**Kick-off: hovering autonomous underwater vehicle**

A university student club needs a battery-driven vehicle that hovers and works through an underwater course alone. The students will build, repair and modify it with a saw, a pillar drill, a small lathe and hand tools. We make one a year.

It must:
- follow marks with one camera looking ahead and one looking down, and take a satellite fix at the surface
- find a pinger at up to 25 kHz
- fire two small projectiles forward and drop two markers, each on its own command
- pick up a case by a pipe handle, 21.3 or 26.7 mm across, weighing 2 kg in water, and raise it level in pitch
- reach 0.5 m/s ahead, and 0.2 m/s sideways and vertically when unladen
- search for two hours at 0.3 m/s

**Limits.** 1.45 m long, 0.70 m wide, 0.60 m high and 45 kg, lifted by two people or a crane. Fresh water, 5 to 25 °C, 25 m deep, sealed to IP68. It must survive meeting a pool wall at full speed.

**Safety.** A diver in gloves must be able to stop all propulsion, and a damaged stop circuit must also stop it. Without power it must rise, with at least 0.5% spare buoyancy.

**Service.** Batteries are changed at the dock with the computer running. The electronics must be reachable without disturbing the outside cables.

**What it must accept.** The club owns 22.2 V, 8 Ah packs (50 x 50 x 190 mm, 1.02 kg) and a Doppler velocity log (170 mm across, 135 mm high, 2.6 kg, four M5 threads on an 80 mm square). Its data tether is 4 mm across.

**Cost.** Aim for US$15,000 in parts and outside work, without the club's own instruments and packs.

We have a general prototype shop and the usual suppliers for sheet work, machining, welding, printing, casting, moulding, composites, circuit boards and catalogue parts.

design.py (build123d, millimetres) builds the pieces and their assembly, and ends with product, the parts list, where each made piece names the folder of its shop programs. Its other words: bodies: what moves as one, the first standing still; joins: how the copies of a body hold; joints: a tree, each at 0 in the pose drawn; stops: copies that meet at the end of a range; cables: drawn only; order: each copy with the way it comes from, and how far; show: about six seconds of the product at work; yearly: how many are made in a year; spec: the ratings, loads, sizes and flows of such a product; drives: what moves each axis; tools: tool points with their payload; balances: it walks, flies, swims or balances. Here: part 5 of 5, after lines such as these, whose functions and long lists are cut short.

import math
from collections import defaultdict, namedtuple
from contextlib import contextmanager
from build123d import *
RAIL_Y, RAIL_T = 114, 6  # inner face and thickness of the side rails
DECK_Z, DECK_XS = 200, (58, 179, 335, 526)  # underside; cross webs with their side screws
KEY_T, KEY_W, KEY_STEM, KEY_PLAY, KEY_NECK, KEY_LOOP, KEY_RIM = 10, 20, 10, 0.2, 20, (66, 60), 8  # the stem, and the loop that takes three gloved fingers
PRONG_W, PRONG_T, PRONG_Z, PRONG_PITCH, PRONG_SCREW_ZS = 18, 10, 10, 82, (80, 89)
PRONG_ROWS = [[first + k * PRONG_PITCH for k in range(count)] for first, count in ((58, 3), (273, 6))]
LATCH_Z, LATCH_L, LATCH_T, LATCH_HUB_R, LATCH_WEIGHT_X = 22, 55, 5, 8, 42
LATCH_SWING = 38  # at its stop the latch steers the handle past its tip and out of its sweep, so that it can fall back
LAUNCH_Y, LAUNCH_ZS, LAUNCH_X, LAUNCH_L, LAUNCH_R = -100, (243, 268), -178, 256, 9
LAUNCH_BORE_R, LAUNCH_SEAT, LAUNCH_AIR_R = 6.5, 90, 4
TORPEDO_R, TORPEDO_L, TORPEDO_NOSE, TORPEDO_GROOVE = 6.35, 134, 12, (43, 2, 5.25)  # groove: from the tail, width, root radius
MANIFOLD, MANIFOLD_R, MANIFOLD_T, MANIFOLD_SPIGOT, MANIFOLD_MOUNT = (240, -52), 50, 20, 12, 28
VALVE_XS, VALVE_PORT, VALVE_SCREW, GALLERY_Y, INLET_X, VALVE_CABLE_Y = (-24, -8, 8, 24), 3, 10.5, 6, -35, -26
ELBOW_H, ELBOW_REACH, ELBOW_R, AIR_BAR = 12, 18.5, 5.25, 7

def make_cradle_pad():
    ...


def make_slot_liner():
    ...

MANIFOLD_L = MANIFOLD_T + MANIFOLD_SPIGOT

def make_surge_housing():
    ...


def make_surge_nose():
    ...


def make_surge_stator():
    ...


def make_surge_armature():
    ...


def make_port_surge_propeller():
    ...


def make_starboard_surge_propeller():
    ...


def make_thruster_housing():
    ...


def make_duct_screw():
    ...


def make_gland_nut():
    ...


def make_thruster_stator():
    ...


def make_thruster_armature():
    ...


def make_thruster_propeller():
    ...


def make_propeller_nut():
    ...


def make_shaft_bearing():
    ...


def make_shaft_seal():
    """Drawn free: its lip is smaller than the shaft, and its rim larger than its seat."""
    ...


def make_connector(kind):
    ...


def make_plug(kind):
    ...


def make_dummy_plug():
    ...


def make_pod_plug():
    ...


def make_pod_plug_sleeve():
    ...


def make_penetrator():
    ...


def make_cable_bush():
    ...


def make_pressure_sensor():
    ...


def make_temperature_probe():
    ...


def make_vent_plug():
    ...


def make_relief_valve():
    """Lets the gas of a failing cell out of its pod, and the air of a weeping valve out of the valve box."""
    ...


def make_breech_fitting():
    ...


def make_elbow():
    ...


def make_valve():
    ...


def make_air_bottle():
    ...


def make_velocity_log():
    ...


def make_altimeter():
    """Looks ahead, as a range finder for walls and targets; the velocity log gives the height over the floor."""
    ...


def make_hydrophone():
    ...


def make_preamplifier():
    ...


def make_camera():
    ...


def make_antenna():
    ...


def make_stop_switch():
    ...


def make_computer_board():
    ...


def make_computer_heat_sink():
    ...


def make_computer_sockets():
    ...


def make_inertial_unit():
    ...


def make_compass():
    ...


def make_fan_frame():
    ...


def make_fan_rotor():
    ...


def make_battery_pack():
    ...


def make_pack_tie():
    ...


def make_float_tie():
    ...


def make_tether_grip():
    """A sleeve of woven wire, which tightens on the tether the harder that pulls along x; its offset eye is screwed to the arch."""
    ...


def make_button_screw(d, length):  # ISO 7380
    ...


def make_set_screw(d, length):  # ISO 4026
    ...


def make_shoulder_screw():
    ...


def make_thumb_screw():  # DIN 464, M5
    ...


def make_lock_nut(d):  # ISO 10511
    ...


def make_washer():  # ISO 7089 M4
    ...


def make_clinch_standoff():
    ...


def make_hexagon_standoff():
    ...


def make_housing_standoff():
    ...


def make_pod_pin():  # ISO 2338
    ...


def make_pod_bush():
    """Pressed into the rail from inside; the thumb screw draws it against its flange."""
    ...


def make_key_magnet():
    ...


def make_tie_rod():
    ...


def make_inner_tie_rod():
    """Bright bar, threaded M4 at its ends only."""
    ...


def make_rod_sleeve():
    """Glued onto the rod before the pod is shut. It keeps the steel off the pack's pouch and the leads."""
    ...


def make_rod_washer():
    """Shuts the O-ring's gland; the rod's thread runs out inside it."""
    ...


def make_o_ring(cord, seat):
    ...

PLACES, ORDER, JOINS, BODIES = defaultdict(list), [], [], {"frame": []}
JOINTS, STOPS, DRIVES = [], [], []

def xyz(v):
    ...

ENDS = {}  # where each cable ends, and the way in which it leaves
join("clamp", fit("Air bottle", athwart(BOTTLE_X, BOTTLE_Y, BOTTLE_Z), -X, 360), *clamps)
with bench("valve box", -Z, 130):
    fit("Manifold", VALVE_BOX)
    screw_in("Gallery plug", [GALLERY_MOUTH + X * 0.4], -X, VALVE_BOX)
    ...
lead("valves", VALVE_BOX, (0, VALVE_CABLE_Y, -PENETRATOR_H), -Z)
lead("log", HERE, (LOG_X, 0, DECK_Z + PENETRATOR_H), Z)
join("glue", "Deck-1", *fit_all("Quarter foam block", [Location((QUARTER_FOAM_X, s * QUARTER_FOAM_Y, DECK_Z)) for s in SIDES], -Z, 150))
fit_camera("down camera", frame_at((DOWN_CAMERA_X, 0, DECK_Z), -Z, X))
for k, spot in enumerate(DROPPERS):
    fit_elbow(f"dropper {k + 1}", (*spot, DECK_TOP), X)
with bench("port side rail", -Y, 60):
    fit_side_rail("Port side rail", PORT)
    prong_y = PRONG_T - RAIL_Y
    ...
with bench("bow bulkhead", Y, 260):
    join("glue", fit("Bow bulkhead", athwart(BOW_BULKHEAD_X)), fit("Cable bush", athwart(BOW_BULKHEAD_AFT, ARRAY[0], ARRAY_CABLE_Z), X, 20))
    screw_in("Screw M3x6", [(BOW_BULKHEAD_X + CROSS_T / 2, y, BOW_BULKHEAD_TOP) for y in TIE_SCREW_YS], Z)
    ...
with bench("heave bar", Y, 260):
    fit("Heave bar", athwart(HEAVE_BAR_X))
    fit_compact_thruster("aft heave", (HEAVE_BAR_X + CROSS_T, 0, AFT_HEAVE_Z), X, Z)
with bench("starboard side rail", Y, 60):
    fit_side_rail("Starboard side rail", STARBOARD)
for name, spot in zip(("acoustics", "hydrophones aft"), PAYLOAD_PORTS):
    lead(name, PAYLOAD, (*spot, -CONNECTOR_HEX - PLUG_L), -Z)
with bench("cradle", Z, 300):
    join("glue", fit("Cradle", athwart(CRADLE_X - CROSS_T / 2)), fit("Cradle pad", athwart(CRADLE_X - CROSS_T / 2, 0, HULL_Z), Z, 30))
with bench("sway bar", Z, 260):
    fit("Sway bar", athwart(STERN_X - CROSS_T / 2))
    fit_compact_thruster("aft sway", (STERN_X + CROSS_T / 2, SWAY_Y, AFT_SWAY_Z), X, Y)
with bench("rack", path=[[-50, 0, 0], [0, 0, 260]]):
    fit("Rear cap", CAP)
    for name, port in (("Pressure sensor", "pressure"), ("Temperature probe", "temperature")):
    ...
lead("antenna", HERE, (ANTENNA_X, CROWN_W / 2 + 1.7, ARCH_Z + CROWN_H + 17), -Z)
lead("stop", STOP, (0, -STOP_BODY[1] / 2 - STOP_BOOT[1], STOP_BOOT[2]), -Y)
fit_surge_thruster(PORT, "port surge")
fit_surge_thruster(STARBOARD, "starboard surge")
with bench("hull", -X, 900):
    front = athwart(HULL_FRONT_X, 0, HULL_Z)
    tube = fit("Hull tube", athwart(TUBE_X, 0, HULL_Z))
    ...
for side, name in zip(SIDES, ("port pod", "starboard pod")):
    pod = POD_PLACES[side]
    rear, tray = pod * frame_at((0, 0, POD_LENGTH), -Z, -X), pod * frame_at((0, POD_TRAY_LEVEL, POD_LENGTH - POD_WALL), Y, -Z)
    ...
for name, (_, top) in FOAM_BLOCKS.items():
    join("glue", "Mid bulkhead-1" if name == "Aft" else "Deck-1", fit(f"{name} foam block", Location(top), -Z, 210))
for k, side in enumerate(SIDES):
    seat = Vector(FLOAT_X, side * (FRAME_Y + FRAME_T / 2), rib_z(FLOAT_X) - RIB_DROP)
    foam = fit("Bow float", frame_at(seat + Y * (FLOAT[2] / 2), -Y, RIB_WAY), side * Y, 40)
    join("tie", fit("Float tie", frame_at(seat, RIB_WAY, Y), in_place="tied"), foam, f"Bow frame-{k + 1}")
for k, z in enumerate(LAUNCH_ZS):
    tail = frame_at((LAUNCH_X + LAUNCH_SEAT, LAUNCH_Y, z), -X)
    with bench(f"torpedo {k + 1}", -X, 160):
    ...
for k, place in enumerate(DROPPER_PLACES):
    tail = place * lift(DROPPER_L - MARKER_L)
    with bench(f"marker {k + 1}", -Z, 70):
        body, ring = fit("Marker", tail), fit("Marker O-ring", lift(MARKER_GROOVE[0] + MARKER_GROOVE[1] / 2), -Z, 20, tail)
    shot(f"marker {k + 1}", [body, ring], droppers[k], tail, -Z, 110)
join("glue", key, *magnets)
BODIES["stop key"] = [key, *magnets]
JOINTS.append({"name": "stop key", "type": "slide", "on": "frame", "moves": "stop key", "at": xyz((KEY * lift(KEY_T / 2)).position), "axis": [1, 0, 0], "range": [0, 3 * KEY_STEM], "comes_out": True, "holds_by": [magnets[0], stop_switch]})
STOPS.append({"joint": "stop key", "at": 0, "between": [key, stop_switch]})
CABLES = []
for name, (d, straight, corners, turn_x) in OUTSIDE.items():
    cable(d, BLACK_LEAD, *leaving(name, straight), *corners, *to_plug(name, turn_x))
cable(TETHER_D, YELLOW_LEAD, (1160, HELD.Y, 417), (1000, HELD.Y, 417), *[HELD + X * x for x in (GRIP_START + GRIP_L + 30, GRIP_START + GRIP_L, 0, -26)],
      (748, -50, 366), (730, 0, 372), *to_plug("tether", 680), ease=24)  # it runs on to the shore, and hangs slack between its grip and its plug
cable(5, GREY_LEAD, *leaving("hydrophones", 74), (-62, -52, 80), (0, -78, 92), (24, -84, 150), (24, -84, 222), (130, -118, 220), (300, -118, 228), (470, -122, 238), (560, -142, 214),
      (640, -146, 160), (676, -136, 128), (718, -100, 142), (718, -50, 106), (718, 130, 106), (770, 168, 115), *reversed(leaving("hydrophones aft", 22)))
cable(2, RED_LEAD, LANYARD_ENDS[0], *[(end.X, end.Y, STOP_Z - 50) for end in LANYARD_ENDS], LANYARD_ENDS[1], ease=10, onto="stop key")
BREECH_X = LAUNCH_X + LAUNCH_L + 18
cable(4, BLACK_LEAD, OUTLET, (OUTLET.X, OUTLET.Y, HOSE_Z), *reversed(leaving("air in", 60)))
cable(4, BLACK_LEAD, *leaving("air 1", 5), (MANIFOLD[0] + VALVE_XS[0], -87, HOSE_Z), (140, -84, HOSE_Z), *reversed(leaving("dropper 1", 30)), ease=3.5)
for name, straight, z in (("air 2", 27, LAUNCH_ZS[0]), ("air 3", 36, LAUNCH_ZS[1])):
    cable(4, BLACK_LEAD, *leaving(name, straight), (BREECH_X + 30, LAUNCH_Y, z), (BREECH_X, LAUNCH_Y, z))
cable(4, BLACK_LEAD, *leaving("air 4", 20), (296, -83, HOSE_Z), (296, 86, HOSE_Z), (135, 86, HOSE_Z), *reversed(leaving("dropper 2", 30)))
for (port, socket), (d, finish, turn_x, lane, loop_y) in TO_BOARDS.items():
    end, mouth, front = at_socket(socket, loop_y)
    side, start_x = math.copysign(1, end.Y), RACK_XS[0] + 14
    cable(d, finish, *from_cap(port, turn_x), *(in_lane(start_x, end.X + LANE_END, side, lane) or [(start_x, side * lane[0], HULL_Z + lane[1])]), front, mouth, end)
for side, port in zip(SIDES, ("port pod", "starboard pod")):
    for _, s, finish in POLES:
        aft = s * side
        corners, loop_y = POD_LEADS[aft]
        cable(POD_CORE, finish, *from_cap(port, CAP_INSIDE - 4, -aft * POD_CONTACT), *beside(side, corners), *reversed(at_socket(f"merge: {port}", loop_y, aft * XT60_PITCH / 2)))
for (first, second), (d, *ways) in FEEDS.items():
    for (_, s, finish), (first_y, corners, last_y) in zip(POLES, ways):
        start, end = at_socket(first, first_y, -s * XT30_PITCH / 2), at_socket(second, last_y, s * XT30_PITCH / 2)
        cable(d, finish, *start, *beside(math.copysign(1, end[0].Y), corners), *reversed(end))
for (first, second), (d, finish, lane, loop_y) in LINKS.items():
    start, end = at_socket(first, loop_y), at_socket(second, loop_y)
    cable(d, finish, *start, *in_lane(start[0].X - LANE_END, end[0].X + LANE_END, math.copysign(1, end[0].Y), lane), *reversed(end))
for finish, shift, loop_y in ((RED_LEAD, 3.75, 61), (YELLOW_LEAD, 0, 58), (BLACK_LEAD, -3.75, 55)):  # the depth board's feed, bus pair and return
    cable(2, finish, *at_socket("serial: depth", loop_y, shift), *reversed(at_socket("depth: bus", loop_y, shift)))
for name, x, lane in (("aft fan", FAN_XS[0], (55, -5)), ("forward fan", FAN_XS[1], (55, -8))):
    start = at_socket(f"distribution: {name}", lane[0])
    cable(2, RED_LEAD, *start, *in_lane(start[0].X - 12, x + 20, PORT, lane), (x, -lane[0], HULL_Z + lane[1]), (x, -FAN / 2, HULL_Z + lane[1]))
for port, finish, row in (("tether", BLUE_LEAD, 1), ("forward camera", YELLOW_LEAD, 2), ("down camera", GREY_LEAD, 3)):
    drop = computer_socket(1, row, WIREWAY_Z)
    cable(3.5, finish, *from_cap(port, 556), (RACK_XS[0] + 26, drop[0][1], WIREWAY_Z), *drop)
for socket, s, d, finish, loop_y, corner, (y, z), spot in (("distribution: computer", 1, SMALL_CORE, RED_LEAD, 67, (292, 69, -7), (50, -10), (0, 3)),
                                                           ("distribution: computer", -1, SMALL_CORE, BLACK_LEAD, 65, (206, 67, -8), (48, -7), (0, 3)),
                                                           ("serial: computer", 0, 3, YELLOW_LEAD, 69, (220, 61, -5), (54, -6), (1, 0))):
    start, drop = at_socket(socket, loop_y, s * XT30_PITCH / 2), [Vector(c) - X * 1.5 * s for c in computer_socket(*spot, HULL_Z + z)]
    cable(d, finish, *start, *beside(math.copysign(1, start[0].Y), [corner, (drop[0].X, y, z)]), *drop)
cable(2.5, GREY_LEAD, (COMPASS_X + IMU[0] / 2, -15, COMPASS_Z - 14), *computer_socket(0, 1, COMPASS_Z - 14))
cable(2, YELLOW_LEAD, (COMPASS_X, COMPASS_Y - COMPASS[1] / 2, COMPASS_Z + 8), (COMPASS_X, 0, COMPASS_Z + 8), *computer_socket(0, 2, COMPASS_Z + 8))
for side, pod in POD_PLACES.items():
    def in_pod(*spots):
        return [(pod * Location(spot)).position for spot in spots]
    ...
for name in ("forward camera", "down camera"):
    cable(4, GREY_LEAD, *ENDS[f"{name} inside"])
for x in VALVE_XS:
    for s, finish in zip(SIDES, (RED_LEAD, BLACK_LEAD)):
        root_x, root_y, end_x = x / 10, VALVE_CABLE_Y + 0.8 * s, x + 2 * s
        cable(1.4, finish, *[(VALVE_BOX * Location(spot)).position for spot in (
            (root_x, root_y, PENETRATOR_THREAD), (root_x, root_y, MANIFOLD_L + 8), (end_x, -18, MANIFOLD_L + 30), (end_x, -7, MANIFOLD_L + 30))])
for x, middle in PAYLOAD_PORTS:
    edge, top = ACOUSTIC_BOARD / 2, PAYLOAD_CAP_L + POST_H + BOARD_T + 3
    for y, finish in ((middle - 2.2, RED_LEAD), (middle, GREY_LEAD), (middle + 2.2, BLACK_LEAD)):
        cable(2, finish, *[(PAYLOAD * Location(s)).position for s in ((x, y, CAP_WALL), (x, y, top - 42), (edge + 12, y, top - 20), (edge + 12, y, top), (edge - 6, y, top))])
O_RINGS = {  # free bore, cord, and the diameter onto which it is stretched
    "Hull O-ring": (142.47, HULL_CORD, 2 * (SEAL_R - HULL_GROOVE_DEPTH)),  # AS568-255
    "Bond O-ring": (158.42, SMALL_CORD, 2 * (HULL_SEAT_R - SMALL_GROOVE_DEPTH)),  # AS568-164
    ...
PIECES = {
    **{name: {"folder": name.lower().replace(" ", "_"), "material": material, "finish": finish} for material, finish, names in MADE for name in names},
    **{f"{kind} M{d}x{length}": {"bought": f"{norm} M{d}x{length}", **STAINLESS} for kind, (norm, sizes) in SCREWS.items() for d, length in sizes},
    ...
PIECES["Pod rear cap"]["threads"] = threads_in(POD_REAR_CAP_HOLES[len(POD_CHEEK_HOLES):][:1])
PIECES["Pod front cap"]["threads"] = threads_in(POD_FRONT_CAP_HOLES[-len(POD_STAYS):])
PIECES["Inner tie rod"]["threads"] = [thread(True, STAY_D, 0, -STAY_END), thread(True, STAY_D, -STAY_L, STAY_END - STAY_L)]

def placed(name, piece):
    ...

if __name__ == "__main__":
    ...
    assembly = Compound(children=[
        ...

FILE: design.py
        *placed("Hull O-ring", make_o_ring(*O_RINGS["Hull O-ring"][1:])),  # Hull O-ring
        *placed("Bond O-ring", make_o_ring(*O_RINGS["Bond O-ring"][1:])),  # Bond O-ring
        *placed("Payload O-ring", make_o_ring(*O_RINGS["Payload O-ring"][1:])),  # Payload O-ring
        *placed("Pod O-ring", make_o_ring(*O_RINGS["Pod O-ring"][1:])),  # Pod O-ring
        *placed("Manifold O-ring", make_o_ring(*O_RINGS["Manifold O-ring"][1:])),  # Manifold O-ring
        *placed("Window O-ring", make_o_ring(*O_RINGS["Window O-ring"][1:])),  # Window O-ring
        *placed("Cover O-ring", make_o_ring(*O_RINGS["Cover O-ring"][1:])),  # Cover O-ring
        *placed("Marker O-ring", make_o_ring(*O_RINGS["Marker O-ring"][1:])),  # Marker O-ring
        *placed("Torpedo O-ring", make_o_ring(*O_RINGS["Torpedo O-ring"][1:])),  # Torpedo O-ring
        *placed("Washer", make_washer()),  # Washer
        *placed("Lock nut M3", make_lock_nut(3)),  # Lock nut M3
        *placed("Lock nut M4", make_lock_nut(4)),  # Lock nut M4
        *placed("Gallery plug", make_set_screw(10, 10)),  # Gallery plug
        *placed("Tie rod", make_tie_rod()),  # Tie rod
        *placed("Inner tie rod", make_inner_tie_rod()),  # Inner tie rod
        *placed("Rod sleeve", make_rod_sleeve()),  # Rod sleeve
        *placed("Rod O-ring", make_o_ring(*O_RINGS["Rod O-ring"][1:])),  # Rod O-ring
        *placed("Rod washer", make_rod_washer()),  # Rod washer
        *placed("Clinch standoff", make_clinch_standoff()),  # Clinch standoff
        *placed("Float screw", make_button_screw(4, 20)),  # Float screw
        *placed("Key magnet", make_key_magnet()),  # Key magnet
        *placed("Thruster housing", make_thruster_housing()),  # Thruster housing
        *placed("Thruster stator", make_thruster_stator()),  # Thruster stator
        *placed("Thruster armature", make_thruster_armature()),  # Thruster armature
        *placed("Thruster bearing", make_shaft_bearing()),  # Thruster bearing
        *placed("Thruster seal", make_shaft_seal()),  # Thruster seal
        *placed("Duct screw", make_duct_screw()),  # Duct screw
        *placed("Gland nut", make_gland_nut()),  # Gland nut
        *placed("Thruster propeller", make_thruster_propeller()),  # Thruster propeller
        *placed("Propeller nut", make_propeller_nut()),  # Propeller nut
        *placed("Surge housing", make_surge_housing()),  # Surge housing
        *placed("Surge nose", make_surge_nose()),  # Surge nose
        *placed("Surge stator", make_surge_stator()),  # Surge stator
        *placed("Surge armature", make_surge_armature()),  # Surge armature
        *placed("Surge bearing", make_shaft_bearing()),  # Surge bearing
        *placed("Surge seal", make_shaft_seal()),  # Surge seal
        *placed("Port surge propeller", make_port_surge_propeller()),  # Port surge propeller
        *placed("Starboard surge propeller", make_starboard_surge_propeller()),  # Starboard surge propeller
        *placed("Power connector", make_connector("Power")),  # Power connector
        *placed("Charge connector", make_connector("Charge")),  # Charge connector
        *placed("Motor connector", make_connector("Motor")),  # Motor connector
        *placed("Stop connector", make_connector("Stop")),  # Stop connector
        *placed("Valve connector", make_connector("Valve")),  # Valve connector
        *placed("Sensor connector", make_connector("Sensor")),  # Sensor connector
        *placed("Data connector", make_connector("Data")),  # Data connector
        *placed("Power plug", make_plug("Power")),  # Power plug
        *placed("Motor plug", make_plug("Motor")),  # Motor plug
        *placed("Stop plug", make_plug("Stop")),  # Stop plug
        *placed("Valve plug", make_plug("Valve")),  # Valve plug
        *placed("Sensor plug", make_plug("Sensor")),  # Sensor plug
        *placed("Data plug", make_plug("Data")),  # Data plug
        *placed("Dummy plug", make_dummy_plug()),  # Dummy plug
        *placed("Pod plug", make_pod_plug()),  # Pod plug
        *placed("Pod plug sleeve", make_pod_plug_sleeve()),  # Pod plug sleeve
        *placed("Penetrator", make_penetrator()),  # Penetrator
        *placed("Pressure sensor", make_pressure_sensor()),  # Pressure sensor
        *placed("Temperature probe", make_temperature_probe()),  # Temperature probe
        *placed("Vent plug", make_vent_plug()),  # Vent plug
        *placed("Relief valve", make_relief_valve()),  # Relief valve
        *placed("Breech fitting", make_breech_fitting()),  # Breech fitting
        *placed("Elbow", make_elbow()),  # Elbow
        *placed("Valve", make_valve()),  # Valve
        *placed("Air bottle", make_air_bottle()),  # Air bottle
        *placed("Velocity log", make_velocity_log()),  # Velocity log
        *placed("Altimeter", make_altimeter()),  # Altimeter
        *placed("Hydrophone", make_hydrophone()),  # Hydrophone
        *placed("Preamplifier", make_preamplifier()),  # Preamplifier
        *placed("Camera", make_camera()),  # Camera
        *placed("Antenna", make_antenna()),  # Antenna
        *placed("Stop switch", make_stop_switch()),  # Stop switch
        *placed("Computer board", make_computer_board()),  # Computer board
        *placed("Computer heat sink", make_computer_heat_sink()),  # Computer heat sink
        *placed("Computer sockets", make_computer_sockets()),  # Computer sockets
        *placed("Inertial unit", make_inertial_unit()),  # Inertial unit
        *placed("Compass", make_compass()),  # Compass
        *placed("Fan frame", make_fan_frame()),  # Fan frame
        *placed("Fan rotor", make_fan_rotor()),  # Fan rotor
        *placed("Battery pack", make_battery_pack()),  # Battery pack
        *placed("Pack tie", make_pack_tie()),  # Pack tie
        *placed("Float tie", make_float_tie()),  # Float tie
        *placed("Cradle pad", make_cradle_pad()),  # Cradle pad
        *placed("Cable bush", make_cable_bush()),  # Cable bush
        *placed("Tether grip", make_tether_grip()),  # Tether grip
        *placed("Slot liner", make_slot_liner()),  # Slot liner
        *placed("Shoulder screw", make_shoulder_screw()),  # Shoulder screw
        *placed("Thumb screw", make_thumb_screw()),  # Thumb screw
        *placed("Hexagon standoff", make_hexagon_standoff()),  # Hexagon standoff
        *placed("Housing standoff", make_housing_standoff()),  # Housing standoff
        *placed("Pod pin", make_pod_pin()),  # Pod pin
        *placed("Pod bush", make_pod_bush()),  # Pod bush
    ])

product = {
    "name": "Hovering autonomous underwater vehicle",
    "yearly": 1,
    "balances": True,
    "pieces": PIECES,
    "bodies": BODIES,
    "joins": JOINS,
    "joints": JOINTS,
    "stops": STOPS,
    "drives": DRIVES,  # 80 N ahead, 44 N sideways, and 44 N up or down against 4 N of spare buoyancy and a payload of 20 N

    "tools": [{"on": "Prong-5", "at": [PRONG_ROWS[1][1], PRONG_T - RAIL_Y, LATCH_Z + 10], "payload_kg": 2}],
    # Supply: two pods of 22.2 V and 8 Ah, each fused at 50 A, meet behind ideal diodes on the merge board. The fuller one feeds the vehicle, so each is sized for all of it:
    # 31 A with the six thrusters at their rating, 46 A at their peak. Either can be changed while the other feeds the computer.
    # The merge board reports each pod's voltage and current over the RS-485 bus; at 21 V the computer ends the run, and the vehicle floats up.
    # A pod is charged off the vehicle, at 4 A, through its charging connector: two contacts lead through 5 A and the main fuses to the pack's protected main leads,
    # seven through 1 A each to the cell taps, and two to the pack's thermistor, without which the charger doesn't start.
    #   motor bus   22.2 V, 3 x 20 A       merge board, behind the stop switch   three thruster boards; the valve board has its own 1 A
    #   hotel bus   22.2 V, 4 A            merge board, always on                distribution board
    #   24 V, 0.5 A                        distribution board                    velocity log and altimeter, through the serial board
    #   12 V, 4 A                          distribution board                    computer, both fans, depth and acoustics boards, preamplifier
    #   5 V, 2 A                           distribution board                    serial board and antenna
    # Surge thrusters, 4.6 A each and 6.3 A at the peak: the two H-bridges of the upper thruster board, cables "port surge" and "starboard surge".
    # Sway and heave thrusters, 4.2 A each and 7.1 A at the peak, their pulse width limited to 19 V: the bow and the aft thruster board, cables "bow sway", "bow heave", "aft sway" and "aft heave".
    # Each H-bridge limits its current to 7.6 A, reports a stall, and has its own 10 A fuse in a holder. No thruster has a brake or an encoder.
    # Four solenoid valves, 0.1 A each: the valve board's MOSFETs, cable "valves". Fans: the distribution board, their own red leads.
    # Stop switch: cable "stop", a loop of 22 mA through both reed contacts. The merge board feeds it with 12 V, limited to 0.1 A, and has 180 ohm between the two middle cores.
    # Two comparators let the merge board's MOSFETs close the motor bus only between 18 and 27 mA: it opens when the key is pulled, the cable is cut or any two of its cores touch.
    # When the key goes in, the thruster boards' capacitors are filled through 22 ohm each, and the motor bus closes 0.2 s later.
    # Velocity log, altimeter and antenna: the serial board's ports, cables "log", "altimeter" and "antenna". Pressure and temperature: the depth board's converter.
    # Hydrophones: preamplifier, grey cable, acoustics board, cable "acoustics", RS-485 bus. Cameras, inertial unit, compass and tether: the computer's own sockets.
    "cables": CABLES,
    "order": ORDER,
    "show": [
        {"move": {"bow heave": -1080, "aft heave": -1080, "aft fan": 720, "forward fan": 720}, "seconds": 1, "steady": True},
        {"move": {"port surge": -1440, "starboard surge": 1440}, "seconds": 1.4, "steady": True},
        {"move": {"bow sway": 1080, "aft sway": -1080}, "seconds": 1, "steady": True},
        {"move": {"torpedo 1": 160, "torpedo 2": 160}, "seconds": 0.8},
        {"move": {"marker 1": 110, "marker 2": 110}, "seconds": 0.6},
        {"move": {"bow heave": -1800, "aft heave": -1800, **{f"latch {k + 1}": LATCH_SWING for k in range(7)}}, "seconds": 0.8},
        {"move": {"bow heave": -720, "aft heave": -720, **{f"latch {k + 1}": 0 for k in range(7)}}, "seconds": 0.8},
        {"move": {"stop key": 3 * KEY_STEM}, "seconds": 0.5},
    ],
    "spec": {
        "size": [1270, None, None], "grams": 38000, "volts": 22.2, "ip": 68,
        "loads": [{"in": "Launch tube-1", "bar": AIR_BAR}, {"in": "Manifold-1", "bar": AIR_BAR},
                  {"on": "Latch-3", "newtons": 20, "way": [0, 0, -1], "at": [PRONG_ROWS[1][1] - LATCH_WEIGHT_X, PRONG_T + LATCH_T / 2 - RAIL_Y, LATCH_Z]}],
        "flows": [
            {"of": "air", "bar": AIR_BAR, "in": xyz(ENDS["air in"][0]), "out": [MANIFOLD[0] + VALVE_XS[-1], MANIFOLD[1] - VALVE_PORT, DECK_Z - MANIFOLD_L + 1], "bore": 2},
            {"of": "air", "bar": AIR_BAR, "in": [BREECH_X, LAUNCH_Y, LAUNCH_ZS[0]], "out": [LAUNCH_X + 2, LAUNCH_Y + (LAUNCH_BORE_R + TORPEDO_R) / 2, LAUNCH_ZS[0]],
             "open": {"torpedo 1": 160}, "shut": {"torpedo 1": 0}, "bore": 2}],
    },
}
